**Background**

A builder of service robots for delivery, cleaning and inspection needs a driven wheel with its motor inside: a hub motor wheel, carried from one side. Two such wheels move each robot. A failed wheel takes a robot out of work, so field repair matters more than the last saving in price. This is a middle-priced product.

**Goals**

- A 4-inch class wheel that carries 250 N.
- 100 W from 24 V, with 2 N m continuous, 6 N m peak and a top speed of 550 rpm.
- 1024 encoder lines a turn, for steering by dead reckoning.
- The wheel rolls freely when switched off, so that staff can push the robot aside.
- One person can swap a wheel with hand tools, without opening the driver's box.

**Constraints**

- Volume: 20,000 wheels a year.
- Size: at most 120 mm across, and at most 115 mm from the near face of the chassis plate to the wheel's outermost point.
- Mass: at most 2.5 kg.
- Mounting: the chassis plate is 4 to 8 mm thick. It has a slot 12.2 mm wide that runs at least 25 mm down from the axle's centre. The mount is an M14 x 1.5 thread with flats 12 mm apart, and all leads pass through the same slot.
- Driver: an existing separate unit. It feeds three motor phases and 5 V, and reads three Hall signals, two encoder channels and a temperature sensor.
- Environment: indoor floors with door sills, wet cleaning and dust, rooms up to 35 °C, protection to IP54.
- Maker: a small-motor factory. It winds with flyers and has no needle winders. Final assembly is by hand, with simple presses.

The designer's answer:

## What the floor asks of the wheel

I choose a tyre 105 mm across. One turn covers 330 mm, so 550 rpm is 3.0 m/s. The tread pushes with 2 / 0.0525 = 38 N continuously and 114 N at peak. Under 250 N, the peak needs a grip of 0.46, which rubber gives on a dry floor.

For door sills I triple the load to 750 N. The wheel hangs from one side, so this load bends the axle where it enters the chassis plate. From standstill, 6 N m gives a lever of 6 / 250 = 24 mm, which climbs 52.5 - √(52.5² - 24²) = 5.8 mm. The builder has to say how high the sills are; higher ones need a run-up or more torque.

## Turning 24 V into 2 N m inside a tyre

| Choice | Option | Result |
|---|---|---|
| Drive | Fast motor and planetary gears | One degree of backlash is 0.9 mm of floor; gears drag when pushed, and wear |
| | **Direct drive** | No backlash or gear drag; needs a motor of large diameter |
| Motor | Rotor inside the stator | With 14.7 mm of slots outside it, a 35 mm radius leaves a gap radius of 20 mm at most; slots open inward, out of a flyer's reach |
| | **Rotor outside** | Gap radius 32 mm; slots open outward |
| Bearings | Two 12 mm wide, side by side at the chassis | 250 x 34.5 / 12 = 719 N on one of them |
| | **One each side of the stator** | 136 N and 114 N |
| Position | Hall signals alone | 60 steps a turn, 5.5 mm of floor each |
| | **Magnetic encoder on the axis** | 4096 counts, 0.08 mm each |

The core is 64 mm across and 30 mm long. Over its round surface, 2 N m is a shear of about 10 kPa, reasonable for a motor without a fan. The 6 N m peak is about 31 kPa, for short bursts only.

Eighteen teeth face 20 magnets. Their common multiple is 180, so cogging comes in many small steps. The magnets' inner faces lie at 32.5 mm radius and the core's edge at 32 mm, a gap of 0.5 mm.

Each tooth carries 16 turns of 0.9 mm wire, with six coils in series to a phase. I estimate 0.39 N m per ampere. With a little added for friction and saturation, that makes about 5.2 A at rated torque and 16 A at peak. With 0.21 ohm a phase, the copper loses 3 x 5.2² x 0.21 = 17 W when cold. I estimate 22 V for 2 N m at 550 rpm, which leaves 2 V.

## Hanging the wheel from one stub

The axle and stator stand still. The tyre, steel ring, magnets and both covers turn.

The chassis-side bearing is a 6004, because its 20 mm bore passes over the M14 stub and the 17.7 mm shoulder that the nut clamps against. Shoulders and circlips make it locate the wheel sideways. The 6001 under the dome floats, and a wave washer preloads it with 40 N. An O-ring in its seat stops the outer ring from creeping.

A nut tightened to 60 N m clamps with about 60 / (0.2 x 0.014) = 21 kN. The weakest section is the thread's core, 12.2 mm across with a 7 mm bore: 78 mm², so about 275 MPa. The sill load adds 750 x 55 / 157 mm³ = 263 MPa. The sum of about 540 MPa calls for tempered 42CrMo4, which yields at roughly 750 MPa. About 30 N m of tightening twist adds 96 MPa of shear, so √(540² + 3 x 96²) = 565 MPa. Fatigue at the thread's root has to be worked out before release.

A hardened tab washer sits on the stub's flats, with its lug in the plate's slot. At peak torque the lug takes at most 6 / 0.0225 = 267 N, even with no help from the nut's friction.

## Leads that never twist

All leads leave through the fixed axle, so there are no slip rings. A 6.8 mm sheath runs down the 7 mm bore and out of a window in the axle's collar to the Hall board. A cable tie on that board takes the pull.

The encoder sits at the far, closed end, where its sensor chip lies on the axis, 1.9 mm from the magnet. The encoder's four wires return along a channel in the axle, under the dome bearing and the core. Both outside plugs are 10 mm across or less, so they pass through nut, washer and slot.

Three Hall latches sit in widened slot mouths, 60 degrees apart. A thermistor lies against the coils of two phases, and the driver trips at 120 °C.

## Keeping mop water out

A lip seal with a dust lip runs on the axle. An O-ring seals each cover's spigot, and the cover screws lie outside it in blind holes. Silicone closes the sheath and its bore.

## Pieces, and what 20,000 a year allows

At this volume dies and moulds pay. Cutting is kept mostly for seats that set the air gap or hold bearings.

| Piece | Material | Process | What it asks of the shape |
|---|---|---|---|
| Tyre | Natural rubber | Moulded onto the ring | Ring centred by its spigot seats |
| Rotor ring | Mild steel S235 | Turned from tube | Spigot and magnet seats in one chucking |
| Two covers | Aluminium A380 | Die-cast, seats turned | Draft, even walls, ribs |
| Axle | 42CrMo4 | Turned, milled, ground | Reliefs beside ground seats |
| 60 laminations | Electrical steel M400-50A | Stamped | One outline for all |
| Insulators, combs, sensor disc | PA6-GF30 | Injection moulded | Draft, no side cores |
| 18 coils | Copper | Flyer-wound | Open slot mouths |
| Liners, wedges | PET laminate | Die-cut | Flat blanks |
| Magnet bush | Brass C360 | Turned | One chucking |
| Tab washer | Steel C45 | Stamped, hardened | Generous bend |
| Two boards | FR4 | Etched, reflowed | Flat outline |
| Label | PET | Die-cut | Flat ring |

Bought parts are the magnets, bearings, seals, circlips, key, wave washer and shim, screws, nut, sensors, connectors, cables, sleeving, tie and silicone.

Aluminium covers keep mass down. Steel stays in the ring, which must carry the magnets' flux.

## Closing it against the magnets' pull

1. Vulcanise the tyre on the ring before any magnet goes in, since the heat could harm them.
2. Glue in a comb, the magnets and the second comb. The combs set the pitch.
3. Stack, insulate and wind the core, then screw on the Hall board.
4. Pot the encoder's wires in the axle, lay in the key and press the core home.
5. Feed in the leads, connect them and tie the sheath down.
6. Fit the dome bearing, then the inner cover with its bearing, circlips and seal.
7. Slide the rotor on in a guide press and screw the inner cover to it. By hand, the magnets would pull it against the core.
8. Fit the encoder, dome and label. Seal the sheath and add the plugs.

To swap a wheel, staff undo one nut with a 21 mm spanner and two plugs. The dome comes off with six screws to reach the encoder.

## Verdict on the brief

| Target | Verdict |
|---|---|
| At most 120 mm across | Met: 105 mm |
| At most 115 mm from the plate | Met: 101 mm, over the label |
| At most 2.5 kg | To be weighed: estimated at about 2 kg |
| 250 N | Axle: met for a single blow of triple load, 565 of 750 MPa, but fatigue isn't shown; tyre: to be tested |
| 100 W, 2 N m, 6 N m peak | To be tested |
| 550 rpm from 24 V | To be tested: about 22 V at 2 N m |
| 35 °C rooms | To be tested: I expect windings near 115 °C at continuous torque, 5 °C below the trip |
| IP54 | To be tested |
| 1024 lines | To be tested: set on the encoder's sensor chip |
| Rolls freely | No gears or brake in the wheel; drag of cogging, core and lip seal to be measured, with the chassis brake latched open |
| Mount and plate | Met: washer, 8 mm plate and 14 mm nut take 25 of the stub's 28 mm |
| Swap with hand tools | Met at the wheel: one nut and two plugs, whose sockets must sit outside the driver's box |
| Middle price | Not costed: pieces, tools and labour to be priced at 20,000 a year |

These four weak spots stay open. The first needs a cure, the middle two need the builder's answer, and the last is acceptable only above 35 °C, which a run at 2 N m in a room that warm must show:

- With no brake, a robot parked on a slope rolls away if power fails. This need is missed. Before release, its chassis must get a parking brake that closes without current and that staff can latch open by hand. The robot's weight, its steepest slope and what the brake grips have to be worked out with its builder: at 1 in 12, the 250 N on each wheel alone asks for 250 x 0.083 x 0.0525 = 1.1 N m. The model doesn't have this brake.
- The tyre is bonded to the ring, so a worn tyre costs the ring and its 20 magnets too. If the tread can't last as long as the builder needs, the tyre must go on a rim that comes off.
- A sagging battery takes top speed first, since only 2 V are spare. If 550 rpm must hold below 22 V, the coils need fewer turns.
- A hot room with continuous full torque may trip the driver.

design.py (build123d, millimetres) builds the pieces and their assembly, and ends with product, the parts list, where each made piece names the folder of its shop programs. Its other words: bodies: what moves as one, the first standing still; joins: how the copies of a body hold; joints: a tree, each at 0 in the pose drawn; flexible: thin and springy; cables: drawn only; order: each copy with the way it comes from, and how far; show: about six seconds of the product at work; stands: false if it is held, hung or bolted down; mounted: what a wall, door or bench holds; part_of: the larger machine; in_place: wound, tied or threaded where it sits; carries: the load of its use; yearly: how many are made in a year; spec: the ratings, loads, sizes and flows of such a product; drives: what moves each axis. Part 1 of 2:

FILE: design.py
"""4-inch direct-drive servo hub wheel: 24 V, 100 W, 1024-line encoder, single shaft."""

import math

from build123d import *

# The wheel's own z runs along the axle from the middle of the tyre toward the chassis stub.
FLOOR_UP = (Align.CENTER, Align.CENTER, Align.MIN)
FLOOR_DOWN = (Align.CENTER, Align.CENTER, Align.MAX)
LEAD_IN = 0.4  # chamfer on bores, spigots and shaft ends
CAST_R, CAST_SMALL_R = 1.5, 0.8  # corners of the die castings

# Tyre
TYRE_D, TYRE_W = 105, 64
SHOULDER_D, SHOULDER_R = 97, 2
TREAD_DEPTH = 1
RING_GROOVE_W, RING_GROOVE_AT = 3, 5
SEAM_W, SEAM_H = 0.5, 0.2  # mould line on the centre rib
CHEVRONS, CHEVRON_W = 22, 2.4
CHEVRON_KNEE, CHEVRON_TIP, CHEVRON_SWEEP = 19, 11, 5
CHEVRON_ANGLE = -58  # where one chevron stands
FLANGE_GAP = 0.1  # between the sidewall and a cover's rim

# Covers
FLANGE_D, FLANGE_T = 88, 3
SCREWS, SCREW_CIRCLE, SCREW_ANGLE = 6, 77, 30
SCREW_D, SCREW_L, SCREW_HEAD_D, SCREW_RIM = 3, 8, 5.5, 0.4  # ISO 14581
SCREW_HOLE, SCREW_SINK = 3.4, 5.8
DOME_FOOT_D, DOME_TOP_D, DOME_H, DOME_EDGE_R = 67, 61, 12, 5
BADGE_D, BADGE_H = 34, 2  # raised seat of the label
LABEL_D, LABEL_HOLE, LABEL_T = 33, 16.5, 0.2
WALL = 2.5
SPIGOT_L, SPIGOT_WALL, SPIGOT_PLAY = 5, 2.7, 0.05
CORD, GLAND_AT, GLAND_W, GLAND_DEPTH = 1.5, 1, 2, 1.15  # O-rings and their grooves
RIBS, RIB_T, RIB_DRAFT, RIB_R = 6, 2.4, 3, 0.6
DOME_RIB_H, INNER_RIB_H = 9, 4
DOME_BOSS_D, DOME_BOSS_END = 32, -3.5  # bearing boss under the dome
DOME_LEAD_IN = 0.8  # finds the bearing even if the magnets have pulled the ring aside
CHAMBER_D, CHAMBER_ROOF, PAD_D = 24.6, 14.2, 13  # room for the encoder
HUB_D, HUB_H, HOUSING_D, HOUSING_H, HOUSING_R, HUB_DRAFT = 41, 17.5, 48.5, 11.5, 2.5, 5  # bosses round the inner cover's seal and bearing
INNER_BOSS_D = 48
LAND_D, LAND_T = 32, 1.7  # shoulder between lip seal and bearing

# Rotor
RING_D, RING_L = 83, TYRE_W - 2 * FLANGE_T
RING_BORE, RING_STEP_BORE = 70, 68  # the first comb stops on the step
BED_D, BED_L, BED_RAMP = 78, 29, 5  # the tyre is keyed into this bed
M3_DRILL, M3_PITCH, TAP_DEPTH, DRILL_DEPTH = 2.5, 0.5, 7, 9
MAGNETS, MAGNET_W, MAGNET_T, GLUE_LINE = 20, 9.5, 2.45, 0.05
COMB_BORE, COMB_T, COMB_PLAY = 66, 1.5, 0.1  # a comb at each end sets the magnets' pitch
PRONG_AT, PRONG_H, PRONG_NOSE, PRONG_TAPER = 33.5, 3, 0.8, 15

# Stator
TEETH, CORE_D, SHEETS, SHEET_T = 18, 64, 60, 0.5
TOOTH_PITCH = 360 / TEETH
CORE_L = SHEETS * SHEET_T  # the bonded stack is gauged to this height within 0.3, with a sheet more or less if need be
CORE_END = 8  # the face that the leads come to
CORE_START, CORE_MID = CORE_END - CORE_L, CORE_END - CORE_L / 2
RING_STEP = CORE_END + COMB_T
TOOTH_W, SLOT_ROOT_R, SLOT_TOP, SLOT_CORNER_R, SLOT_MOUTH = 4.2, 1.1, 30.4, 0.3, 2
SLOT_LEAN = math.radians(TOOTH_PITCH / 2)
SLOT_APEX = TOOTH_W / 2 / math.sin(SLOT_LEAN)  # where the flanks of a slot would meet
SLOT_ROOT = SLOT_APEX + SLOT_ROOT_R / math.sin(SLOT_LEAN)  # centre of its round root
HALL_ANGLES, HALL_MOUTH = (150, 90, 30), 4.3  # U, V and W, 120 electrical degrees apart, each in the slot after its own phase's three teeth
YOKE_HOLE, YOKE_HOLE_R, YOKE_ANGLES = 2.2, 14.2, (-70, 70, 110, 250)
INSULATOR_T, INSULATOR_BORE, INSULATOR_D, FINGER_SIDE = 1.2, 25, 34.4, 0.5  # the bore leaves a land of bare steel for the press
KERB_T, KERB_H, TAB_AT, TAB_T, TAB_H = 1, 2.6, 30.2, 1.2, 4.8  # keep the end turns in place
CHEEK_W, CHEEK_H, CHEEK_FUNNEL = 1.7, 4.4, 0.8  # lead each Hall sensor into its slot mouth
PEG_D, PEG_L = 2.1, 2
POST_D, POST_H, POST_R, POST_ANGLES = 4.2, 6.4, 14.9, (-45, 45, 180)
PILOT_D, PILOT_H, PILOT_NOSE, PILOT_HOLE, PILOT_ANGLES = 2.2, 10.4, 1.5, 2.1, (130, 270)  # drafted pins that locate the Hall board
LINER_T, LINER_LEG, LINER_L = 0.2, 12.1, CORE_L + 1
WEDGE_W, WEDGE_T, WEDGE_R = 5.9, 0.25, 0.5
WIRE_D, ENAMEL, WIRE_PITCH = 0.9, 0.03, 0.98  # IEC 60317-8 grade 1, class H: 0.96 over the enamel
TURN_AT, SECOND_RISE, WIRE_CLIMB, TAIL_H = 0.3, 0.2, 0.8, 5.6  # where the end turns begin, and the tails end, over the core
COIL_AT, FIRST_LAYER, SECOND_LAYER = 18.85, 12, 4  # 16 turns: 0.39 N m per ampere, and 22 V at 550 rpm and 2 N m
HALL_W, HALL_T, HALL_H, HALL_LEG, HALL_PITCH, HALL_LEG_AT = 4.06, 1.57, 3, 0.38, 1.27, 0.5  # SS41F
BEAD_D, BEAD_L, BEAD_LEG, BEAD_AT, BEAD_DEPTH = 2, 4, 0.3, 24.4, 5  # the thermistor lies in a slot, against the coils of two phases
BEAD_ANGLE = HALL_ANGLES[-1]

# Bearings and what holds them
DOME_BEARING = dict(bore=12, outside=28, width=8, inner_ring=17.1)  # 6001-2RS
STUB_BEARING = dict(bore=20, outside=42, width=12, inner_ring=27)  # 6004-2RS C3
BALL, RACE_PLAY = 0.3, 0.05  # a ball's diameter, as a share of outside less bore; the row of balls is drawn as one ring
FIT = 0.01  # press or slide on a bearing ring
BEARING_PRESS = 0.015  # M7, for the stub bearing's turning outer ring
CREEP_CORD, CREEP_GROOVE_D, CREEP_GROOVE_W = 1, 29.5, 1.3  # an O-ring stops the floating outer ring from creeping
SEAL_D, SEAL_W, SEAL_DEPTH, SEAL_LEAD_IN = 35, 7, 7.3, 1  # DIN 3760 AS, with grease between its lips
WAVE_D, WAVE_BORE, WAVE_T, WAVE_H = 27.6, 23, 0.4, 1.4  # 2.2 high when free; it pushes with 40 N
SHIM_D, SHIM_T = 27.8, 0.2  # keeps the wave washer off the aluminium
AXLE_CLIP = dict(groove=19, slot=1.3, t=1.2, lug=4, back=2.6, hole=2, gap=3.6)  # DIN 471 20 x 1.2
BORE_CLIP = dict(groove=44.5, slot=1.85, t=1.75, lug=5.9, back=4.1, hole=2.5, gap=7.1, edge=3)  # DIN 472 42 x 1.75
HUB_END = TYRE_W / 2 + HUB_H
SEAL_START = HUB_END - SEAL_DEPTH
STUB_BEARING_END = SEAL_START - LAND_T
COLLAR_END = STUB_BEARING_END - STUB_BEARING["width"]
SEAT_START = CORE_START - 3  # keeps the highest stack 1.5 from the dome bearing
DOME_BEARING_END = SEAT_START - DOME_BEARING["width"]
WAVE_SEAT = SHIM_T + WAVE_H - DOME_BEARING_END - RING_L / 2  # in the dome cover, from its flange
BEARING_SEAT = STUB_BEARING_END - RING_L / 2  # in the inner cover, from its flange
CLIP_SEAT = COLLAR_END - RING_L / 2
INNER_BOSS_END = CLIP_SEAT - BORE_CLIP["slot"] - BORE_CLIP["edge"]

# Axle
STUB_D, STUB_PITCH, STUB_L, STUB_FLATS = 14, 1.5, 28, 12  # M14 x 1.5 with flats, for a 12.2 mm slot in a chassis plate of 4 to 8 mm
STUB_CHAMFER, STUB_FILLET, RUN_OUT = 1, 0.4, 2.3
RAMP_D, RAMP_L = 17.7, 2.5  # DIN 3760 lead-in for the seal; its end is the ring shoulder that the nut clamps against
SHOULDER = HUB_END + RAMP_L
STUB_END = SHOULDER + STUB_L
COLLAR_D, SEAT_D, SEAT_PRESS = 24, 17, 0.02
GUIDE_L, GUIDE_PLAY, SEAT_LEAD_IN = 7, 0.05, 0.5  # the core slides on this far, and over the key, before its fit bites
NOSE_L, NOSE_FLAT = 1.5, 5  # the end that carries the sensor disc
AXLE_START = DOME_BEARING_END - NOSE_L
RELIEF_W, RELIEF_DEPTH = 1, 0.25
CABLE_BORE, CABLE_BORE_END, CABLE_MOUTH = 7, 18, 0.5
WINDOW_W, WINDOW_L, WINDOW_AT = 7.5, 13, 21  # in the collar: the sheath bends out of the bore here, clear of every edge
CHANNEL_W, CHANNEL_STEPS = 3, ((7, 17), (3.2, 12))  # for the encoder's link: each step's floor, and where it ends
KEY_W, KEY_L, KEY_DEPTH, KEYWAY_TOP, KEYWAY_R, KEY_PLAY, CORE_KEY_PLAY = 5, 25, 3, 10.8, 0.25, 0.02, 0.08  # DIN 6885 A 5 x 5 x 25
KEY_AT = SEAT_START + 1.5 + KEY_L / 2
WASHER_D, WASHER_T, WASHER_HOLE, WASHER_PLAY, WASHER_BEND = 30, 3, 15, 0.2, 4.5  # hardened: it spreads the shoulder's load over the chassis plate
LUG_W, LUG_AT, LUG_H = 11.8, 24, 12  # lug and bend lie in the plate's slot, which runs 25 or more down from the axle
NUT_FLATS, NUT_H, NUT_FLANGE_D, NUT_FLANGE_T = 21, 14, 29.9, 2.1  # DIN 6923; 60 N m, with the chassis plate between it and the washer

# Encoder and boards
DISC_D, DISC_T, DISC_RIM, DISC_H = 21, 1.2, 1, 3.2  # from the axle's end to the board
SKIRT_D, SKIRT_L, SKIRT_PLAY = 14.5, 1.2, 0.15
NOTCH_W, NOTCH_R, DISC_NOTCH_AT, BOARD_NOTCH_AT = 5, 0.8, 3.4, 8.6  # the link loops round the board's edge in these
DISC_BOSS_D, DISC_BOSS_AT, DISC_BOSS_L, DISC_SCREW_L = 4, 8.1, 1, 6
ENCODER_SCREW, ENCODER_PILOT, ENCODER_BOARD_HOLE = dict(d=1.6, length=5, head=3, high=1.33), 1.25, 1.8
HALL_SCREW, HALL_PILOT, HALL_BOARD_HOLE = dict(d=2.2, length=6.5, head=4.2, high=1.83), 1.75, 2.5
ENCODER_BOARD_D, ENCODER_BOARD_T, LEAD_HOLE = 22, 1, 0.7
FLAT_SOCKET_W, FLAT_SOCKET_L, FLAT_SOCKET_H, FLAT_SOCKET_WALL, FLAT_PITCH, FLAT_SOCKET_AT = 6.6, 4.5, 1.55, 0.4, 1.2, 5.8  # Molex Pico-EZmate
ENCODER_MAGNET_D, ENCODER_MAGNET_H = 6, 2.5
CHIP_W, CHIP_L, CHIP_H, CHIP_SPAN, CHIP_LEGS, CHIP_PITCH = 4.4, 5, 1.1, 6.4, 7, 0.65  # AS5047P, TSSOP-14
BUSH_D, BUSH_PRESS, BUSH_LIP, BUSH_HOLE, BUSH_PLAY, BUSH_SINK = 10, 0.04, 0.4, 4.5, 0.1, 0.3
MAGNET_ROOM = 0.2  # the press bears on the bush, never on the magnet
BUSH_L = BUSH_LIP + ENCODER_MAGNET_H + MAGNET_ROOM
POCKET_FLOOR, POCKET_DEPTH = 15.4, 2.8
HALL_BOARD_T, HALL_BOARD_BORE, HALL_BOARD_RING_D, HALL_BOARD_ARC = 1, 24.6, 37, (-18, 162)
HALL_BOARD_AT = CORE_END + POST_H
BOARD_TOP = HALL_BOARD_AT + HALL_BOARD_T
PIN_PITCH, SOCKET_L, SOCKET_H, SOCKET_WALL, SOCKET_NAIL = 1.25, 4.2, 3.4, 0.5, 1.7  # Molex PicoBlade
SIGNAL_PINS, SIGNAL_SOCKET_AT, SIGNAL_ANGLE = 8, 25, 2
LINK_PINS, LINK_SOCKET_AT, LINK_ANGLE = 4, 20.5, 90
PLUG_IN, PLUG_OUT = 2.8, 1.2

# Leads
PHASE_D, SIGNAL_D, LINK_D = 1.9, 3.2, 0.6
PHASE_LANES, SIGNAL_LANE = [(-0.9, -1.75), (1.75, 0.85), (1.05, -1.05)], (-0.9, 0.9)  # where the leads lie in the sheath
PHASE_STARTS = (5, 2, -1)  # the teeth where U, V and W leave the star point
SHEATH_D, SHEATH_BORE, SHEATH_BEND, SHEATH_REACH, SHEATH_PROUD = 6.8, 6, 8.7, 17.2, 0.5  # one length, from the Hall board to beyond the stub
SHEATH_LEVEL = BOARD_TOP + SHEATH_D / 2
TIE_W, TIE_T, TIE_HEAD, TIE_AT, TIE_SLOT = 2.5, 1, (4.7, 3.6, 5), 15.4, (3.5, 2)  # binds the sheath to the Hall board, and takes the pull on the leads
POTTING_L = 25  # seals the sheath's mouth
LINK_AT, LINK_PITCH, LINK_COVER = 4.5, 0.65, 1  # silicone holds the link down in its channel
POWER_PLUG = dict(d=10, length=26, pins=3, circle=4.4, hole=2)  # both plugs pass through nut, washer and chassis plate, the longer lead first
SIGNAL_PLUG = dict(d=9.6, length=32, pins=SIGNAL_PINS, circle=4, hole=0.6)  # M8, IEC 61076-2-104
LEAD_BEND, POWER_PLUG_AT, SIGNAL_PLUG_AT = 11, (-100, 102), (-60, 90)  # the half metre of lead is drawn short


def outline(*corners):
    """A flat face through corners (x, y), or (x, y, radius) where they are rounded."""
    with BuildSketch() as face:
        with BuildLine():
            Polyline(*[corner[:2] for corner in corners], close=True)
        make_face()
        for x, y, radius in (corner for corner in corners if len(corner) == 3):
            fillet(face.vertices().sort_by_distance((x, y, 0))[0], radius)
    return face.sketch


def section(*corners):
    """Half of a round piece's section, through corners (radius, z)."""
    return Plane.XZ * outline(*corners)


def polar(radius, angle, z=0):
    return Vector(radius * math.cos(math.radians(angle)), radius * math.sin(math.radians(angle)), z)


def drafted(depth, degrees):
    return depth * math.tan(math.radians(degrees))


def crown(below=0):
    """The tyre's section out to its tread, or to so far below it."""
    top, edge = TYRE_D / 2 - SEAM_H - below, SHOULDER_D / 2 - below
    with BuildSketch(Plane.XZ) as face:
        with BuildLine():
            ThreePointArc((edge, -TYRE_W / 2), (top, 0), (edge, TYRE_W / 2))
            Polyline((edge, TYRE_W / 2), (0, TYRE_W / 2), (0, -TYRE_W / 2), (edge, -TYRE_W / 2))
        make_face()
        fillet(face.vertices().group_by(Axis.X)[-1], SHOULDER_R)
    return face.sketch


def tyre_bed():
    """The outside of the rotor ring, from one end to the other."""
    half = [(BED_D / 2, BED_L / 2), (RING_D / 2, BED_L / 2 + BED_RAMP), (RING_D / 2, RING_L / 2)]
    return [(r, -z) for r, z in reversed(half)] + half


def chevron_pair():
    """The cutter for one mirrored pair of tread grooves."""
    with BuildPart() as pair:
        with BuildSketch(Plane.YZ.offset(RING_D / 2)):
            with BuildLine():
                Polyline((0, TYRE_W / 2 + CHEVRON_W), (0, CHEVRON_KNEE), (CHEVRON_SWEEP, CHEVRON_TIP))
                offset(amount=CHEVRON_W / 2)
            make_face()
            mirror(about=Plane.XZ)
        extrude(amount=TYRE_D - RING_D)
    return pair.part


def make_tyre():
    top, rim, pair = TYRE_D / 2, FLANGE_D / 2 + FLANGE_GAP, chevron_pair()
    with BuildPart() as tyre:
        revolve(crown(), Axis.Z)
        with PolarLocations(0, CHEVRONS, CHEVRON_ANGLE):
            add(pair, mode=Mode.SUBTRACT)
        revolve(crown(TREAD_DEPTH), Axis.Z)  # the carcass is the floor of the chevrons
        with BuildSketch(Plane.XZ):
            with Locations((top - SEAM_H, 0)):
                Rectangle(2 * SEAM_H, SEAM_W)
        revolve(axis=Axis.Z)
        with BuildSketch(Plane.XZ):
            with Locations((top, RING_GROOVE_AT), (top, -RING_GROOVE_AT)):
                RectangleRounded(2 * (TREAD_DEPTH + SEAM_H), RING_GROOVE_W, TREAD_DEPTH / 2)
        revolve(axis=Axis.Z, mode=Mode.SUBTRACT)
        revolve(section((0, -TYRE_W), (rim, -TYRE_W), (rim, -RING_L / 2), *tyre_bed(), (rim, RING_L / 2), (rim, TYRE_W), (0, TYRE_W)), Axis.Z, mode=Mode.SUBTRACT)
    return tyre.part


def tapped_m3():
    """A blind M3 hole from z = 0 down, with the drill's point."""
    r, core = SCREW_D / 2, M3_DRILL / 2
    with BuildPart() as hole:
        revolve(section((0, 0), (r, 0), (r, -TAP_DEPTH), (core, -TAP_DEPTH), (core, -DRILL_DEPTH), (0, -DRILL_DEPTH - drafted(core, 20))), Axis.Z)
    return hole.part


def make_rotor_ring():
    end, bore, step, hole = RING_L / 2, RING_BORE / 2, RING_STEP_BORE / 2, tapped_m3()
    with BuildPart() as ring:
        revolve(section(*tyre_bed(), (step + LEAD_IN, end), (step, end - 2 * LEAD_IN), (step, RING_STEP), (bore, RING_STEP),
                        (bore, 2 * LEAD_IN - end), (bore + LEAD_IN, -end)), Axis.Z)
        with Locations(Location((0, 0, end)), Location((0, 0, -end), (180, 0, 0))):
            with PolarLocations(SCREW_CIRCLE / 2, SCREWS, SCREW_ANGLE):
                add(hole, mode=Mode.SUBTRACT)
    return ring.part


def spigot(bore):
    """A cover's rim, flange face and O-ring spigot, from the outer edge inward."""
    r, floor = (bore - SPIGOT_PLAY) / 2, bore / 2 - GLAND_DEPTH
    return [(FLANGE_D / 2 - LEAD_IN, FLANGE_T), (FLANGE_D / 2, FLANGE_T - LEAD_IN), (FLANGE_D / 2, 0), (r, 0),
            (r, -GLAND_AT), (floor, -GLAND_AT), (floor, -GLAND_AT - GLAND_W), (r, -GLAND_AT - GLAND_W),
            (r, LEAD_IN - SPIGOT_L), (r - LEAD_IN, -SPIGOT_L), (bore / 2 - SPIGOT_WALL, -SPIGOT_L)]


def ribs(inner, outer, roof, height):
    """Drafted ribs that hang from a cover's roof, between its screws."""
    tip = RIB_T / 2 - drafted(height, RIB_DRAFT)
    with BuildPart() as rib:
        extrude(Plane.YZ.offset(inner) * outline((-RIB_T / 2, roof), (-tip, roof - height, RIB_R), (tip, roof - height, RIB_R), (RIB_T / 2, roof)), outer - inner, dir=(1, 0, 0))
    with BuildPart() as star:
        with PolarLocations(0, RIBS, SCREW_ANGLE + 180 / SCREWS):
            add(rib.part)
    return star.part


def make_dome_cover():
    top, seat, lip = FLANGE_T + DOME_H, (DOME_BEARING["outside"] + FIT) / 2, RING_BORE / 2 - SPIGOT_WALL
    roof, pad = top - WALL, POCKET_FLOOR - POCKET_DEPTH
    skin = [(0, top + BADGE_H), (BADGE_D / 2 - drafted(BADGE_H, 5), top + BADGE_H), (BADGE_D / 2, top, CAST_SMALL_R),
            (DOME_TOP_D / 2, top, DOME_EDGE_R), (DOME_FOOT_D / 2, FLANGE_T, CAST_R)]
    hollow = [(lip - drafted(SPIGOT_L - 2, 5), -2, WALL), (DOME_FOOT_D / 2 - WALL, FLANGE_T - 1, WALL), (DOME_TOP_D / 2 - WALL + 0.4, roof, DOME_EDGE_R - WALL),
              (DOME_BOSS_D / 2 + drafted(roof - DOME_BOSS_END, 2), roof, CAST_R), (DOME_BOSS_D / 2, DOME_BOSS_END)]
    groove = [(seat, 0), (CREEP_GROOVE_D / 2, 0), (CREEP_GROOVE_D / 2, CREEP_GROOVE_W), (seat, CREEP_GROOVE_W)]
    bores = [(seat + DOME_LEAD_IN, DOME_BOSS_END), (seat, DOME_BOSS_END + DOME_LEAD_IN), *groove, (seat, WAVE_SEAT), (CHAMBER_D / 2, WAVE_SEAT),
             (CHAMBER_D / 2 - drafted(CHAMBER_ROOF - WAVE_SEAT, 3), CHAMBER_ROOF, CAST_R), (PAD_D / 2 + drafted(CHAMBER_ROOF - pad, 10), CHAMBER_ROOF, CAST_SMALL_R), (PAD_D / 2, pad),
             (BUSH_D / 2 + LEAD_IN, pad), (BUSH_D / 2, pad + LEAD_IN), (BUSH_D / 2, POCKET_FLOOR), (0, POCKET_FLOOR)]
    with BuildPart() as cover:
        add(ribs(DOME_BOSS_D / 2 - 1, FLANGE_D / 2, roof + 1, DOME_RIB_H + 1))
        revolve(section((0, 0), (DOME_FOOT_D / 2 - 1, 0), (DOME_TOP_D / 2 - 1, top - 1, DOME_EDGE_R), (0, top - 1)), Axis.Z, mode=Mode.INTERSECT)
        revolve(section(*skin, *spigot(RING_BORE), *hollow, *bores), Axis.Z)
        fillet(cover.edges(Select.NEW), RIB_R)
        with Locations((0, 0, FLANGE_T)):
            with PolarLocations(SCREW_CIRCLE / 2, SCREWS, SCREW_ANGLE):
                CounterSinkHole(SCREW_HOLE / 2, SCREW_SINK / 2, FLANGE_T, 90)
    return cover.part


def make_inner_cover():
    top, seat, lip = FLANGE_T + HUB_H, (STUB_BEARING["outside"] - BEARING_PRESS) / 2, RING_STEP_BORE / 2 - SPIGOT_WALL
    groove, clip_end, seal_seat = BORE_CLIP["groove"] / 2, CLIP_SEAT - BORE_CLIP["slot"], BEARING_SEAT + LAND_T
    skin = [(SEAL_D / 2 + LEAD_IN, top), (HUB_D / 2, top, CAST_R), (HUB_D / 2 + drafted(HUB_H - HOUSING_H, HUB_DRAFT), FLANGE_T + HOUSING_H, CAST_SMALL_R),
            (HOUSING_D / 2, FLANGE_T + HOUSING_H, HOUSING_R), (HOUSING_D / 2 + drafted(HOUSING_H, HUB_DRAFT), FLANGE_T, CAST_R)]
    hollow = [(lip - drafted(SPIGOT_L, 5), 0, CAST_R), (INNER_BOSS_D / 2 + drafted(-INNER_BOSS_END, 3), 0, CAST_R), (INNER_BOSS_D / 2, INNER_BOSS_END)]
    bores = [(seat + LEAD_IN, INNER_BOSS_END), (seat, INNER_BOSS_END + LEAD_IN), (seat, clip_end), (groove, clip_end), (groove, CLIP_SEAT), (seat, CLIP_SEAT),
             (seat, BEARING_SEAT), (LAND_D / 2, BEARING_SEAT), (LAND_D / 2, seal_seat), (SEAL_D / 2, seal_seat), (SEAL_D / 2, top - SEAL_LEAD_IN)]
    with BuildPart() as cover:
        revolve(section(*skin, *spigot(RING_STEP_BORE), *hollow, *bores), Axis.Z)
        add(ribs(INNER_BOSS_D / 2 - 1, lip + 0.8, 1, INNER_RIB_H + 1))
        fillet(cover.edges(Select.NEW), RIB_R)
        with Locations((0, 0, FLANGE_T)):
            with PolarLocations(SCREW_CIRCLE / 2, SCREWS, SCREW_ANGLE):
                CounterSinkHole(SCREW_HOLE / 2, SCREW_SINK / 2, FLANGE_T, 90)
    return cover.part


def make_label():
    with BuildPart() as label:
        with BuildSketch():
            Circle(LABEL_D / 2)
            Circle(LABEL_HOLE / 2, mode=Mode.SUBTRACT)
        extrude(amount=LABEL_T)
    return label.part


def make_cover_screw():
    """ISO 14581, with a T10 star recess; z = 0 is the top of the head."""
    r, head = SCREW_D / 2, SCREW_HEAD_D / 2
    with BuildPart() as screw:
        revolve(section((0, 0), (head, 0), (head, -SCREW_RIM), (r, r - head - SCREW_RIM), (r, 0.3 - SCREW_L), (r - 0.3, -SCREW_L), (0, -SCREW_L)), Axis.Z)
        with BuildSketch():
            Circle(1.4)
            with PolarLocations(1.5, 6):
                Circle(0.5, mode=Mode.SUBTRACT)
        extrude(amount=-1.1, mode=Mode.SUBTRACT)
    return screw.part


def make_rotor_magnet():
    """An arc segment; z = 0 is its middle, and its back lies toward +x."""
    back = RING_BORE / 2 - GLUE_LINE
    with BuildPart() as magnet:
        with BuildSketch() as arc:
            with Locations((-back, 0)):
                Circle(back)
                Circle(back - MAGNET_T, mode=Mode.SUBTRACT)
            Rectangle(MAGNET_W, MAGNET_W, mode=Mode.INTERSECT)
            fillet(arc.vertices(), 0.3)
        extrude(amount=CORE_L / 2, both=True)
    return magnet.part


def make_magnet_comb():
    """z = 0 is its back; the prongs stand between the magnets' ends."""
    rim, lean = RING_BORE / 2 - COMB_PLAY, math.radians(180 / MAGNETS)
    flank = [(r, (r * math.sin(lean) - (MAGNET_W + COMB_PLAY) / 2) / math.cos(lean)) for r in (PRONG_AT, rim - GLUE_LINE)]
    with BuildPart() as prong:
        extrude(Plane.XY.offset(COMB_T) * outline(*[(r, -half) for r, half in flank], *reversed(flank)), PRONG_H - PRONG_NOSE)
        extrude(prong.faces().sort_by(Axis.Z)[-1], PRONG_NOSE, taper=PRONG_TAPER)
    with BuildPart() as comb:
        with BuildSketch():
            Circle(rim)
            Circle(COMB_BORE / 2, mode=Mode.SUBTRACT)
        extrude(amount=COMB_T)
        with PolarLocations(0, MAGNETS, 180 / MAGNETS):
            add(prong.part)
    return comb.part


def axle_section():
    nose, guide, seat, journal = (DOME_BEARING["bore"] + FIT) / 2, (SEAT_D - GUIDE_PLAY) / 2, (SEAT_D + SEAT_PRESS) / 2, (STUB_BEARING["bore"] - FIT) / 2
    groove, groove_end = AXLE_CLIP["groove"] / 2, STUB_BEARING_END + AXLE_CLIP["slot"]
    dome_side = [(nose - LEAD_IN, AXLE_START), (nose, AXLE_START + LEAD_IN), (nose, SEAT_START - RELIEF_W), (nose - RELIEF_DEPTH, SEAT_START - RELIEF_W),
                 (nose - RELIEF_DEPTH, SEAT_START), (guide - LEAD_IN, SEAT_START), (guide, SEAT_START + LEAD_IN), (guide, SEAT_START + GUIDE_L),
                 (seat, SEAT_START + GUIDE_L + SEAT_LEAD_IN), (seat, CORE_END - RELIEF_W), (seat - RELIEF_DEPTH, CORE_END - RELIEF_W), (seat - RELIEF_DEPTH, CORE_END),
                 (COLLAR_D / 2, CORE_END)]
    stub_side = [(COLLAR_D / 2, COLLAR_END), (journal - RELIEF_DEPTH, COLLAR_END), (journal - RELIEF_DEPTH, COLLAR_END + RELIEF_W), (journal, COLLAR_END + RELIEF_W),
                 (journal, STUB_BEARING_END), (groove, STUB_BEARING_END), (groove, groove_end), (journal, groove_end), (journal, HUB_END), (RAMP_D / 2, SHOULDER),
                 (STUB_D / 2, SHOULDER, STUB_FILLET), (STUB_D / 2, STUB_END - STUB_CHAMFER), (STUB_D / 2 - STUB_CHAMFER, STUB_END)]
    bore = [(CABLE_BORE / 2 + CABLE_MOUTH, STUB_END), (CABLE_BORE / 2, STUB_END - CABLE_MOUTH), (CABLE_BORE / 2, CABLE_BORE_END), (0, CABLE_BORE_END - drafted(CABLE_BORE / 2, 20))]
    return section((0, AXLE_START), *dome_side, *stub_side, *bore)


def make_axle():
    hole = tapped_m3()
    with BuildPart() as axle:
        revolve(axle_section(), Axis.Z)
        with BuildSketch(Plane.XY.offset(SHOULDER)):  # flats of the stub
            Circle(STUB_D)
            Rectangle(STUB_FLATS, 3 * STUB_D, mode=Mode.SUBTRACT)
        extrude(amount=STUB_L, mode=Mode.SUBTRACT)
        with BuildSketch(Plane.YZ):  # window for the leads
            with Locations((0, WINDOW_AT)):
                SlotOverall(WINDOW_L, WINDOW_W, rotation=90)
        extrude(amount=COLLAR_D, mode=Mode.SUBTRACT)
        with BuildSketch(Plane.YZ.offset(SEAT_D / 2 - KEY_DEPTH)):  # keyway
            with Locations((0, KEY_AT)):
                SlotOverall(KEY_L + KEY_PLAY, KEY_W + KEY_PLAY, rotation=90)
        extrude(amount=KEY_W, mode=Mode.SUBTRACT)
        for floor, end in CHANNEL_STEPS:  # channel for the encoder's link
            with BuildSketch(Plane.XZ.offset(-floor)):
                SlotCenterPoint((0, AXLE_START), (0, end), CHANNEL_W)
            extrude(amount=-COLLAR_D, mode=Mode.SUBTRACT)
        with Locations((NOSE_FLAT, 0, AXLE_START)):  # flat that clocks the sensor disc
            Box(SEAT_D, SEAT_D, NOSE_L, align=(Align.MIN, Align.CENTER, Align.MIN), mode=Mode.SUBTRACT)
        with Locations(Location((0, 0, AXLE_START), (180, 0, 0))):
            add(hole, mode=Mode.SUBTRACT)
    return axle.part


def make_key():
    with BuildPart() as key:
        with BuildSketch():
            SlotOverall(KEY_L, KEY_W)
        extrude(amount=KEY_W)
        chamfer(key.faces().filter_by(Plane.XY).edges(), 0.3)
    return key.part


SLOT_ANGLES = [round((k - 0.5) * TOOTH_PITCH) for k in range(TEETH)]


def slot_corners(angle):
    """The punch for the slot at that angle; three mouths are widened for the Hall sensors."""
    mouth = (HALL_MOUTH if angle in HALL_ANGLES else SLOT_MOUTH) / 2
    half = [(SLOT_TOP, (SLOT_TOP - SLOT_APEX) * math.tan(SLOT_LEAN), SLOT_CORNER_R), (SLOT_TOP, mouth), (CORE_D / 2 + 0.5, mouth)]
    corners = [(SLOT_APEX, 0, SLOT_ROOT_R), *half, *[(x, -y, *r) for x, y, *r in reversed(half)]]
    turned = [(Vector(x, y).rotate(Axis.Z, angle), r) for x, y, *r in corners]
    return [(point.X, point.Y, *r) for point, r in turned]


def make_lamination():
    slots = [outline(*slot_corners(angle)) for angle in SLOT_ANGLES]
    with BuildPart() as sheet:
        with BuildSketch():
            Circle(CORE_D / 2)
            add(slots, mode=Mode.SUBTRACT)
            Circle(SEAT_D / 2, mode=Mode.SUBTRACT)
            with Locations((KEYWAY_TOP, 0)):
                RectangleRounded(KEY_W, KEY_W + CORE_KEY_PLAY, KEYWAY_R, align=(Align.MAX, Align.CENTER), mode=Mode.SUBTRACT)
            with Locations(*[polar(YOKE_HOLE_R, angle) for angle in YOKE_ANGLES]):
                Circle(YOKE_HOLE / 2, mode=Mode.SUBTRACT)
        extrude(amount=SHEET_T)
    return sheet.part


def insulator_finger():
    """Crowns the end of one tooth, and stops the coil at its tip."""
    root = INSULATOR_D / 2 - KERB_T / 2
    with BuildPart() as finger:
        with BuildSketch(Plane.YZ.offset(root)):
            SlotCenterPoint((0, 0), (0, FINGER_SIDE), TOOTH_W)
            split(bisect_by=Plane.ZX)
        extrude(amount=TAB_AT + TAB_T / 4 - root)
        with BuildSketch():
            with Locations((TAB_AT + TAB_T / 2, 0)):
                Rectangle(TAB_T, TOOTH_W + 0.2)
        extrude(amount=TAB_H, taper=1)
    return finger.part


def hall_cheeks():
    """A funnel over one widened slot mouth, open between its two sides for the winding wire."""
    lean, near, far = drafted(CHEEK_H, 1), HALL_MOUTH / 2, HALL_MOUTH / 2 + CHEEK_W
    with BuildPart() as cheeks:
        for z, side, end in ((0, near, 0), (CHEEK_H / 2, near + lean / 2, lean / 2), (CHEEK_H, near + CHEEK_FUNNEL, lean)):
            with BuildSketch(Plane.XY.offset(z)):
                with Locations((SLOT_TOP + TAB_T / 2, side)):
                    Rectangle(TAB_T - 2 * end, far - end - side, align=(Align.CENTER, Align.MIN))
        loft(ruled=True)
        mirror(about=Plane.XZ)
    return cheeks.part


def make_plain_insulator():
    """z = 0 lies on the core; the pegs enter the holes in its yoke."""
    finger, rim, lean = insulator_finger(), INSULATOR_D / 2, drafted(KERB_H - INSULATOR_T, 2)
    with BuildPart() as star:
        revolve(section((INSULATOR_BORE / 2, 0), (rim, 0), (rim, INSULATOR_T), (rim - lean, KERB_H), (rim - KERB_T + lean, KERB_H),
                        (rim - KERB_T, INSULATOR_T), (INSULATOR_BORE / 2, INSULATOR_T)), Axis.Z)
        with PolarLocations(0, TEETH):
            add(finger)
        with BuildSketch():
            with Locations(*[polar(YOKE_HOLE_R, angle) for angle in YOKE_ANGLES]):
                Circle(PEG_D / 2)
        extrude(amount=-PEG_L, taper=2)
    return star.part


def make_board_insulator():
    """The plain insulator, with posts and pilots for the Hall board and funnels for its sensors."""
    plain, cheeks, shank = make_plain_insulator(), hall_cheeks(), PILOT_H - PILOT_NOSE
    with BuildPart() as pilot:
        revolve(section((0, INSULATOR_T), (PILOT_D / 2, INSULATOR_T), (PILOT_D / 2 - drafted(shank - INSULATOR_T, 1), shank), (PILOT_D / 4, PILOT_H), (0, PILOT_H)), Axis.Z)
    with BuildPart() as star:
        add(plain)
        with Locations(*[polar(POST_R, angle, INSULATOR_T) for angle in POST_ANGLES]):
            Cone(POST_D / 2, POST_D / 2 - drafted(POST_H - INSULATOR_T, 1), POST_H - INSULATOR_T, align=FLOOR_UP)
        with Locations(*[polar(POST_R, angle, POST_H) for angle in POST_ANGLES]):
            Hole(HALL_PILOT / 2, POST_H)
        with Locations(*[polar(POST_R, angle) for angle in PILOT_ANGLES]):
            add(pilot.part)
        with Locations(*[Rot(0, 0, angle) for angle in HALL_ANGLES]):
            add(cheeks)
    return star.part


def make_slot_liner():
    """A folded strip; the origin is the centre of its bend, and it opens toward +x."""
    middle, lean = SLOT_ROOT_R - LINER_T / 2, TOOTH_PITCH / 2
    with BuildPart() as liner:
        with BuildSketch():
            with BuildLine():
                bend = CenterArc((0, 0), middle, 90 + lean, 180 - 2 * lean)
                PolarLine(bend @ 0, LINER_LEG, lean)
                PolarLine(bend @ 1, LINER_LEG, -lean)
            trace(line_width=LINER_T)
        extrude(amount=LINER_L / 2, both=True)
    return liner.part


def make_slot_wedge():
    with BuildPart() as wedge:
        with BuildSketch():
            RectangleRounded(CORE_L, WEDGE_W, WEDGE_R)
        extrude(amount=WEDGE_T)
    return wedge.part


def coil_legs():
    """Where the wire runs through the two slots, in order, each with the height at which it then turns over."""
    side, end, last = TOOTH_W / 2 + LINER_T + ENAMEL + WIRE_D / 2, CORE_L / 2 + TURN_AT, FIRST_LAYER - 1
    wide, legs = side + WIRE_PITCH * math.sin(math.radians(60)), []
    for turn in range(FIRST_LAYER):  # out along the tooth
        climb = WIRE_CLIMB if turn == last else 0
        legs += [Vector(turn * WIRE_PITCH, side, -end), Vector(turn * WIRE_PITCH, -side, end + climb)]
    for turn in range(SECOND_LAYER):  # and back in its furrows, only as far as the wire passes freely beside a wound neighbour
        x, climb = (last - turn - 0.5) * WIRE_PITCH, 0 if turn else WIRE_CLIMB
        legs += [Vector(x, wide, -end - SECOND_RISE), Vector(x, -wide, end + SECOND_RISE + climb)]
    return legs


def make_coil():
    legs, tip = coil_legs(), CORE_L / 2 + TAIL_H
    with BuildPart() as coil:
        with BuildLine() as wire:
            here = Vector(legs[0].X, legs[0].Y, tip)
            for leg, next_leg in zip(legs, legs[1:]):
                straight = Line(here, leg)
                here = TangentArc(leg, (next_leg.X, next_leg.Y, leg.Z), tangent=straight % 1) @ 1
            Line(here, (here.X, here.Y, tip))
        with BuildSketch(Plane.XY.offset(tip)):
            with Locations((legs[0].X, legs[0].Y)):
                Circle(WIRE_D / 2)
        sweep(path=wire.wire())
    return coil.part


def make_hall_sensor():
    """A flat TO-92 case; z = 0 is where its legs leave, and it looks toward +x."""
    with BuildPart() as sensor:
        Box(HALL_T, HALL_W, HALL_H, align=(Align.MIN, Align.CENTER, Align.MAX))
        chamfer(sensor.edges().filter_by(Axis.Z).group_by(Axis.X)[-1], HALL_T / 2)
        with Locations((HALL_LEG_AT, 0, 0)):
            with GridLocations(0, HALL_PITCH, 1, 3):
                Box(HALL_LEG, HALL_LEG, POST_H + HALL_BOARD_T + 0.8, align=FLOOR_UP)
    return sensor.part


def make_thermistor():
    """A bead on two sleeved legs; z = 0 is where they leave it."""
    with BuildPart() as bead:
        revolve(section((0, 0), (BEAD_D / 2, 0, 0.15), (BEAD_D / 2, -BEAD_L, 0.4 * BEAD_D), (0, -BEAD_L)), Axis.Z)
        with GridLocations(HALL_PITCH, 0, 2, 1):
            Cylinder(BEAD_LEG / 2, BEAD_DEPTH + POST_H + HALL_BOARD_T + 0.8, align=FLOOR_UP)
    return bead.part


def hall_board_outline():
    """A ring round the axle's collar, an arc over the teeth, and two slots for the cable tie."""
    start, end = HALL_BOARD_ARC
    with BuildSketch() as face:
        with BuildLine():
            arc = CenterArc((0, 0), CORE_D / 2, start, end - start)
            Polyline(arc @ 1, (0, 0), arc @ 0)
        make_face()
        Circle(HALL_BOARD_RING_D / 2)
        fillet([corner for corner in face.vertices() if abs(corner.Y) > 1], 1)
        Circle(HALL_BOARD_BORE / 2, mode=Mode.SUBTRACT)
        with Locations((TIE_AT, 0)):
            with GridLocations(0, SHEATH_D + TIE_SLOT[1], 1, 2):
                RectangleRounded(*TIE_SLOT, 0.5, mode=Mode.SUBTRACT)
    return face.sketch


def make_hall_board():
    with BuildPart() as board:
        with BuildSketch():
            add(hall_board_outline())
            for angles, hole in ((POST_ANGLES, HALL_BOARD_HOLE), (PILOT_ANGLES, PILOT_HOLE)):
                with Locations(*[polar(POST_R, angle) for angle in angles]):
                    Circle(hole / 2, mode=Mode.SUBTRACT)
            with Locations(*[Rot(0, 0, angle) * Pos(SLOT_TOP + HALL_LEG_AT, 0) for angle in HALL_ANGLES]):
                with GridLocations(0, HALL_PITCH, 1, 3):
                    Circle(LEAD_HOLE / 2, mode=Mode.SUBTRACT)
            with Locations(Rot(0, 0, BEAD_ANGLE) * Pos(BEAD_AT, 0)):
                with GridLocations(HALL_PITCH, 0, 2, 1):
                    Circle(LEAD_HOLE / 2, mode=Mode.SUBTRACT)
        extrude(amount=HALL_BOARD_T)
    return board.part


def plug_section(pins):
    """What enters a board's socket; its bevelled top corners key it."""
    half, top = (pins - 1) * PIN_PITCH / 2 + 1, SOCKET_H - SOCKET_WALL
    return Plane.YZ * outline((-half, SOCKET_WALL), (half, SOCKET_WALL), (half, top - 0.6), (half - 0.6, top), (0.6 - half, top), (-half, top - 0.6))


def make_socket(pins):
    """It lies on z = 0, with its mouth at x = 0."""
    width = (pins - 1) * PIN_PITCH + 2 + 2 * SOCKET_WALL
    with BuildPart() as socket:
        Box(SOCKET_L, width, SOCKET_H, align=(Align.MIN, Align.CENTER, Align.MIN))
        with Locations((SOCKET_L / 2, 0, 0)):
            Box(SOCKET_L / 2, width + 2 * SOCKET_NAIL, SOCKET_WALL / 2, align=FLOOR_UP)  # solder nails, which take the plug's force
        extrude(plug_section(pins), PLUG_IN, dir=(1, 0, 0), mode=Mode.SUBTRACT)
        with Locations((SOCKET_L, 0, 0)):
            with GridLocations(0, PIN_PITCH, 1, pins):
                Box(1, 0.3, 0.3, align=(Align.MIN, Align.CENTER, Align.MIN))  # solder tails
    return socket.part


def make_board_plug(pins):
    with BuildPart() as plug:
        extrude(plug_section(pins), PLUG_IN, dir=(1, 0, 0))
        with Locations((0, 0, SOCKET_H / 2)):
            Box(PLUG_OUT, (pins - 1) * PIN_PITCH + 2 + 2 * SOCKET_WALL, SOCKET_H - 0.4, align=(Align.MAX, Align.CENTER, Align.CENTER))
    return plug.part


def flat_plug_outline():
    """What drops into the encoder's socket, with its wires toward -y; the bevelled corners key it."""
    half, end, neck = FLAT_SOCKET_W / 2 - FLAT_SOCKET_WALL, FLAT_SOCKET_L / 2 - FLAT_SOCKET_WALL, LINK_PINS * FLAT_PITCH / 2
    side = [(neck, -FLAT_SOCKET_L / 2), (neck, -end), (half, -end), (half, end - 0.6), (half - 0.6, end)]
    return Plane.XY.offset(FLAT_SOCKET_WALL) * outline(*side, *[(-x, y) for x, y in reversed(side)])


def make_encoder_socket():
    with BuildPart() as socket:
        Box(FLAT_SOCKET_W, FLAT_SOCKET_L, FLAT_SOCKET_H, align=FLOOR_UP)
        extrude(flat_plug_outline(), FLAT_SOCKET_H, dir=(0, 0, 1), mode=Mode.SUBTRACT)
    return socket.part


def make_encoder_plug():
    with BuildPart() as plug:
        extrude(flat_plug_outline(), FLAT_SOCKET_H - FLAT_SOCKET_WALL, dir=(0, 0, 1))
    return plug.part


def make_encoder_chip():
    """It lies on z = 0, with its legs toward both sides in x."""
    with BuildPart() as chip:
        Box(CHIP_W, CHIP_L, CHIP_H, align=FLOOR_UP)
        with GridLocations(0, CHIP_PITCH, 1, CHIP_LEGS):
            Box(CHIP_SPAN, 0.25, 0.15, align=FLOOR_UP)
    return chip.part


def make_lead_plug(d, length, pins, circle, hole):
    """A round, keyed plug for the driver; its lead enters at z = 0."""
    r, nose, grip = d / 2, d / 2 - 1, 0.7 * length
    with BuildPart() as plug:
        revolve(section((0, 0), (nose - 0.5, 0), (r, length / 4), (r, grip), (nose, grip), (nose, length - LEAD_IN), (nose - LEAD_IN, length), (0, length)), Axis.Z)
        with BuildSketch(Plane.XY.offset(length)):
            with PolarLocations(circle / 2, pins):
                Circle(hole / 2)
            with Locations((-nose, 0)):
                Rectangle(1.6, 1.2)  # keyway
        extrude(amount=grip - length, mode=Mode.SUBTRACT)
    return plug.part


def notch(at):
    """Open toward -y, from so far off the axis."""
    return outline((-NOTCH_W / 2, -at, NOTCH_R), (-NOTCH_W / 2, -ENCODER_BOARD_D), (NOTCH_W / 2, -ENCODER_BOARD_D), (NOTCH_W / 2, -at, NOTCH_R))


def make_sensor_disc():
    """z = 0 lies on the axle's end."""
    r, boss, socket = DISC_D / 2, DISC_BOSS_D / 2, (DOME_BEARING["bore"] + SKIRT_PLAY) / 2
    lean = drafted(DISC_H - DISC_T, 2)
    with BuildPart() as disc:
        revolve(section((0, -SKIRT_L), (SKIRT_D / 2 - lean, -SKIRT_L), (SKIRT_D / 2, 0), (r, 0), (r - drafted(DISC_H, 2), DISC_H),
                        (r - DISC_RIM - lean, DISC_H), (r - DISC_RIM - 2 * lean, DISC_T), (0, DISC_T)), Axis.Z)
        with GridLocations(2 * DISC_BOSS_AT, 0, 2, 1):  # screw bosses, drafted both ways from the parting
            Cone(boss, boss - drafted(DISC_H, 2), DISC_H, align=FLOOR_UP)
            Cone(boss - drafted(DISC_BOSS_L, 2), boss, DISC_BOSS_L, align=FLOOR_DOWN)
        with BuildSketch():  # takes the axle's end and its flat
            Circle(socket)
            with Locations((NOSE_FLAT + SKIRT_PLAY / 2, 0)):
                Rectangle(SKIRT_D, SKIRT_D, align=(Align.MIN, Align.CENTER), mode=Mode.SUBTRACT)
        extrude(amount=-SKIRT_L, mode=Mode.SUBTRACT)
        with BuildSketch():
            Circle(SCREW_HOLE / 2)
            add(notch(DISC_NOTCH_AT))
            with GridLocations(2 * DISC_BOSS_AT, 0, 2, 1):
                Circle(ENCODER_PILOT / 2)
        extrude(amount=DISC_H, both=True, mode=Mode.SUBTRACT)
    return disc.part


def encoder_board_outline():
    with BuildSketch() as face:
        Circle(ENCODER_BOARD_D / 2)
        add(notch(BOARD_NOTCH_AT), mode=Mode.SUBTRACT)
    return face.sketch


def make_encoder_board():
    with BuildPart() as board:
        with BuildSketch():
            add(encoder_board_outline())
            with GridLocations(2 * DISC_BOSS_AT, 0, 2, 1):
                Circle(ENCODER_BOARD_HOLE / 2, mode=Mode.SUBTRACT)
        extrude(amount=ENCODER_BOARD_T)
    return board.part


def make_magnet_bush():
    """z = 0 is the lip, which looks at the sensor."""
    r, seat, top = (BUSH_D + BUSH_PRESS) / 2, (ENCODER_MAGNET_D + BUSH_PLAY) / 2, BUSH_L
    with BuildPart() as bush:
        revolve(section((BUSH_HOLE / 2, 0), (r, 0), (r, top - LEAD_IN), (r - LEAD_IN, top), (seat + BUSH_SINK, top), (seat, top - BUSH_SINK), (seat, BUSH_LIP), (BUSH_HOLE / 2, BUSH_LIP)), Axis.Z)
    return bush.part


def make_encoder_magnet():
    with BuildPart() as magnet:
        Cylinder(ENCODER_MAGNET_D / 2, ENCODER_MAGNET_H, align=FLOOR_UP)
        chamfer(magnet.edges().filter_by(GeomType.CIRCLE), 0.15)
    return magnet.part


def make_tab_washer():
    """It sits on the stub's flats; z = 0 bears on the axle's shoulder."""
    inner = LUG_AT - WASHER_T
    with BuildPart() as washer:
        with BuildSketch():
            Circle(WASHER_D / 2)
        extrude(amount=WASHER_T)
        extrude(section((0, 0), (LUG_AT, 0, WASHER_BEND + WASHER_T), (LUG_AT, LUG_H), (inner, LUG_H), (inner, WASHER_T, WASHER_BEND), (0, WASHER_T)), LUG_W / 2, both=True)
        with BuildSketch():
            Circle(WASHER_HOLE / 2)
            Rectangle(WASHER_D, STUB_FLATS + WASHER_PLAY, mode=Mode.INTERSECT)
        extrude(amount=WASHER_T, mode=Mode.SUBTRACT)
    return washer.part


def make_flange_nut():
    corner = NUT_FLATS / math.sqrt(3)
    with BuildPart() as nut:
        with BuildSketch():
            RegularPolygon(corner, 6)
        extrude(amount=NUT_H)
        revolve(section((0, 0), (NUT_FLATS, 0), (NUT_FLATS, NUT_H - drafted(NUT_FLATS / 2 + 0.2, 30)), (NUT_FLATS / 2 - 0.2, NUT_H), (0, NUT_H)), Axis.Z, mode=Mode.INTERSECT)
        revolve(section((0, 0), (NUT_FLANGE_D / 2, 0), (NUT_FLANGE_D / 2, NUT_FLANGE_T), (0, NUT_FLANGE_T + drafted(NUT_FLANGE_D / 2, 20))), Axis.Z)
        Hole(STUB_D / 2)
    return nut.part


def make_inner_ring(bore, outside, width, inner_ring):
    with BuildPart() as ring:
        revolve(section((bore / 2, 0, 0.3), (inner_ring / 2, 0), (inner_ring / 2, width), (bore / 2, width, 0.3)), Axis.Z)
        with Locations((0, 0, width / 2)):
            Torus((outside + bore) / 4, BALL * (outside - bore) / 2 + RACE_PLAY, mode=Mode.SUBTRACT)  # raceway
    return ring.part


def make_outer_ring(bore, outside, width, inner_ring):
    """With its balls and seals, which lie a little below the faces."""
    r, face, lip = outside / 2, (outside + bore - inner_ring) / 2, inner_ring / 2 + RACE_PLAY
    with BuildPart() as ring:
        revolve(section((lip, 0.3), (face, 0.3), (face, 0), (r, 0, 0.3), (r, width, 0.3), (face, width), (face, width - 0.3), (lip, width - 0.3)), Axis.Z)
        with Locations((0, 0, width / 2)):
            Torus((outside + bore) / 4, BALL * (outside - bore) / 2)
    return ring.part


def make_lip_seal():
    """z = 0 is the air side."""
    r, room, w = STUB_BEARING["bore"] / 2, (SEAL_D - STUB_BEARING["bore"]) / 2, SEAL_W
    case = [(0.93, 0), (1, 0.1), (1, 0.9), (0.93, 1), (0.76, 1), (0.72, 0.95), (0.72, 0.28)]
    lip = [(0.3, 0.28), (0.25, 0.42), (0.3, 0.56), (0.3, 0.76), (0.36, 0.8), (0.36, 0.88), (0.3, 0.95), (0.23, 0.95), (0, 0.72), (0.205, 0.28)]
    dust_lip = [(0.21, 0.18), (0, 0.1), (0, 0.04), (0.22, 0)]
    with BuildPart() as seal:
        revolve(section(*[(r + a * room, b * w) for a, b in case], *[(r + a * w, b * w) for a, b in lip + dust_lip]), Axis.Z)
        with Locations((0, 0, 0.66 * w)):
            Torus(r + 0.34 * w, 0.07 * w)  # garter spring
    return seal.part


def make_o_ring(outside, cord=CORD):
    with BuildPart() as ring:
        Torus((outside - cord) / 2, cord / 2)
    return ring.part


def make_wave_washer():
    """Three waves, at their working height."""
    wave = (WAVE_H - WAVE_T) / 2
    rims = [Edge.make_spline([polar(d / 2, a, wave + wave * math.cos(math.radians(3 * a))) for a in range(0, 360, 10)], periodic=True) for d in (WAVE_BORE, WAVE_D)]
    with BuildPart() as washer:
        extrude(Face.make_surface_from_curves(*rims), amount=WAVE_T, dir=(0, 0, 1))
    return washer.part


def make_shim():
    with BuildPart() as shim:
        with BuildSketch():
            Circle(SHIM_D / 2)
            Circle(WAVE_BORE / 2, mode=Mode.SUBTRACT)
        extrude(amount=SHIM_T)
    return shim.part

def make_axle_circlip(groove, slot, t, lug, back, hole, gap):
    inner, across = groove / 2, gap / 2 + hole
    with BuildPart() as ring:
        with BuildSketch() as flat:
            with Locations((0, 0.2 * back)):
                Circle(inner + 0.8 * back)  # off centre: the ring thins toward its lugs
            with Locations((-across, -0.6 * inner), (across, -0.6 * inner)):
                Rectangle(2 * hole, inner + lug, align=(Align.CENTER, Align.MAX))
            Circle(inner + lug, mode=Mode.INTERSECT)
            Circle(inner, mode=Mode.SUBTRACT)
            Rectangle(gap, inner + 2 * lug, align=(Align.CENTER, Align.MAX), mode=Mode.SUBTRACT)
            fillet(flat.vertices(), 0.15 * back)
            with Locations((0, -math.sqrt((inner + lug - hole) ** 2 - across**2))):
                with GridLocations(2 * across, 0, 2, 1):
                    Circle(hole / 2, mode=Mode.SUBTRACT)  # for the pliers
        extrude(amount=t)
    return ring.part


def make_bore_circlip(groove, slot, t, lug, back, hole, gap, edge):
    outer, reach, across = groove / 2, groove / 2 - lug + hole, gap / 2 + hole
    turn = math.asin(across / reach)
    with BuildPart() as ring:
        with BuildSketch() as flat:
            Circle(outer + back)
            with Locations((0, -0.2 * back)):
                Circle(outer - 0.8 * back, mode=Mode.SUBTRACT)  # off centre: the ring thins toward its lugs
            with Locations(Rot(0, 0, math.degrees(turn)) * Pos(-gap / 4, -outer)):
                Rectangle(2 * hole + gap / 2, 2 * lug)
            mirror(about=Plane.YZ)
            Circle(outer, mode=Mode.INTERSECT)
            Rectangle(gap, 2 * outer, align=(Align.CENTER, Align.MAX), mode=Mode.SUBTRACT)
            fillet(flat.vertices(), 0.2 * back)
            with Locations((0, -reach * math.cos(turn))):
                with GridLocations(2 * across, 0, 2, 1):
                    Circle(hole / 2, mode=Mode.SUBTRACT)  # for the pliers
        extrude(amount=t)
    return ring.part


def make_disc_screw():
    """ISO 7380 M3."""
    r = SCREW_D / 2
    with BuildPart() as screw:
        revolve(section((0, 1.65), (1.9, 1.65, 2), (2.85, 0.3), (2.85, 0), (r, 0), (r, 0.35 - DISC_SCREW_L), (r - 0.35, -DISC_SCREW_L), (0, -DISC_SCREW_L)), Axis.Z)
        with BuildSketch(Plane.XY.offset(1.65)):
            RegularPolygon(1, 6, major_radius=False)
        extrude(amount=-1.05, mode=Mode.SUBTRACT)
    return screw.part


def make_tapping_screw(d, length, head, high):
    with BuildPart() as screw:
        revolve(section((0, high), (0.45 * head, high, high / 2), (head / 2, 0.46 * high), (head / 2, 0), (d / 2, 0), (d / 2, 0.8 * d - length), (0.09 * d, -length), (0, -length)), Axis.Z)
        with BuildSketch(Plane.XY.offset(high)):  # cross recess
            Rectangle(head / 2, head / 8)
            Rectangle(head / 8, head / 2)
        extrude(amount=-high / 2, mode=Mode.SUBTRACT)
    return screw.part


def make_lead_sheath():
    """Down the axle's bore, out of its window, and onto the Hall board."""
    with BuildPart() as sheath:
        with BuildLine() as way:
            FilletPolyline((0, 0, STUB_END + SHEATH_PROUD), (0, 0, SHEATH_LEVEL), (SHEATH_REACH, 0, SHEATH_LEVEL), radius=SHEATH_BEND)
        with BuildSketch(Plane.XY.offset(STUB_END + SHEATH_PROUD)):
            Circle(SHEATH_D / 2)
            Circle(SHEATH_BORE / 2, mode=Mode.SUBTRACT)
        sweep(path=way.wire())
    return sheath.part


def make_cable_tie():
    """Drawn tight round the sheath, which runs along x, and the web of board beneath it."""
    r, under = SHEATH_D / 2, SHEATH_D / 2 + HALL_BOARD_T
    with BuildPart() as tie:
        with BuildSketch(Plane.YZ):
            for grow, mode in ((TIE_T, Mode.ADD), (0, Mode.SUBTRACT)):
                Circle(r + grow, mode=mode)
                add(outline((-r - grow, 0), (-r - grow, -under - grow, grow + 0.05), (r + grow, -under - grow, grow + 0.05), (r + grow, 0)), mode=mode)
        extrude(amount=TIE_W / 2, both=True)
        with Locations((0, r, 0)):
            Box(*TIE_HEAD, align=(Align.CENTER, Align.MIN, Align.CENTER))
    return tie.part


def make_link_potting():
    """Silicone round the link's wires, below the seats of the dome bearing and the core."""
    floor = CHANNEL_STEPS[-1][0]
    with BuildPart() as strip:
        with BuildSketch(Plane.XY.offset(DOME_BEARING_END)):
            with Locations((0, floor)):
                Rectangle(CHANNEL_W, LINK_AT + LINK_COVER - floor, align=(Align.CENTER, Align.MIN))
            with Locations((0, LINK_AT)):
                SlotOverall(LINK_PINS * LINK_PITCH, LINK_PITCH, mode=Mode.SUBTRACT)
        extrude(amount=CORE_END - DOME_BEARING_END)
    return strip.part


def make_potting():
    """Silicone round the leads, in the mouth of their sheath."""
    with BuildPart() as plug:
        with BuildSketch():
            Circle(SHEATH_BORE / 2)
            with Locations(*PHASE_LANES):
                Circle(PHASE_D / 2, mode=Mode.SUBTRACT)
            with Locations(SIGNAL_LANE):
                Circle(SIGNAL_D / 2, mode=Mode.SUBTRACT)
        extrude(amount=-POTTING_L)
    return plug.part


# Places
WHEEL = Location((0, 0, TYRE_D / 2), (-90, 0, 0))
OVER = Rot(180, 0, 0)
DOME = WHEEL * Pos(0, 0, -RING_L / 2) * OVER
INNER = WHEEL * Pos(0, 0, RING_L / 2)
DISC = WHEEL * Pos(0, 0, AXLE_START) * OVER
COILS = [Rot(0, 0, k * TOOTH_PITCH) * Pos(COIL_AT, 0, CORE_MID) for k in range(TEETH)]
SLOTS = [WHEEL * Rot(0, 0, angle) for angle in SLOT_ANGLES]
SIGNAL_SOCKET, LINK_SOCKET = (WHEEL * Rot(0, 0, angle) * Pos(at, 0, BOARD_TOP) for at, angle in ((SIGNAL_SOCKET_AT, SIGNAL_ANGLE), (LINK_SOCKET_AT, LINK_ANGLE)))
ENCODER_SOCKET = DISC * Pos(0, -FLAT_SOCKET_AT, DISC_H + ENCODER_BOARD_T)

if __name__ == "__main__":
    cover_screw, magnet, sheet, coil, liner, wedge = make_cover_screw(), make_rotor_magnet(), make_lamination(), make_coil(), make_slot_liner(), make_slot_wedge()
    hall, comb, hall_screw, encoder_screw = make_hall_sensor(), make_magnet_comb(), make_tapping_screw(**HALL_SCREW), make_tapping_screw(**ENCODER_SCREW)
    screw_places = [place * Pos(0, 0, FLANGE_T + SCREW_RIM - (SCREW_SINK - SCREW_HEAD_D) / 2) for place in PolarLocations(SCREW_CIRCLE / 2, SCREWS, SCREW_ANGLE)]
    assembly = Compound(children=[
        WHEEL * make_axle(),  # Axle-1
        WHEEL * make_tyre(),  # Tyre-1
        WHEEL * make_rotor_ring(),  # Rotor ring-1
        *[WHEEL * place * Pos(0, 0, CORE_MID) * magnet for place in PolarLocations(RING_BORE / 2 - GLUE_LINE, MAGNETS)],  # Rotor magnet
        WHEEL * Pos(0, 0, RING_STEP) * OVER * comb,  # Magnet comb-1
        WHEEL * Pos(0, 0, CORE_START - COMB_T) * comb,  # Magnet comb-2
        DOME * make_dome_cover(),  # Dome cover-1
        DOME * Pos(0, 0, FLANGE_T + DOME_H + BADGE_H) * make_label(),  # Label-1
        DOME * Pos(0, 0, -GLAND_AT - GLAND_W / 2) * make_o_ring(RING_BORE),  # Dome ring seal-1
        DOME * Pos(0, 0, POCKET_FLOOR - BUSH_L) * make_magnet_bush(),  # Magnet bush-1
        DOME * Pos(0, 0, POCKET_FLOOR - BUSH_L + BUSH_LIP) * make_encoder_magnet(),  # Encoder magnet-1
        DOME * Pos(0, 0, WAVE_SEAT - SHIM_T) * make_shim(),  # Shim-1
        DOME * Pos(0, 0, WAVE_SEAT - SHIM_T - WAVE_H) * make_wave_washer(),  # Wave washer-1
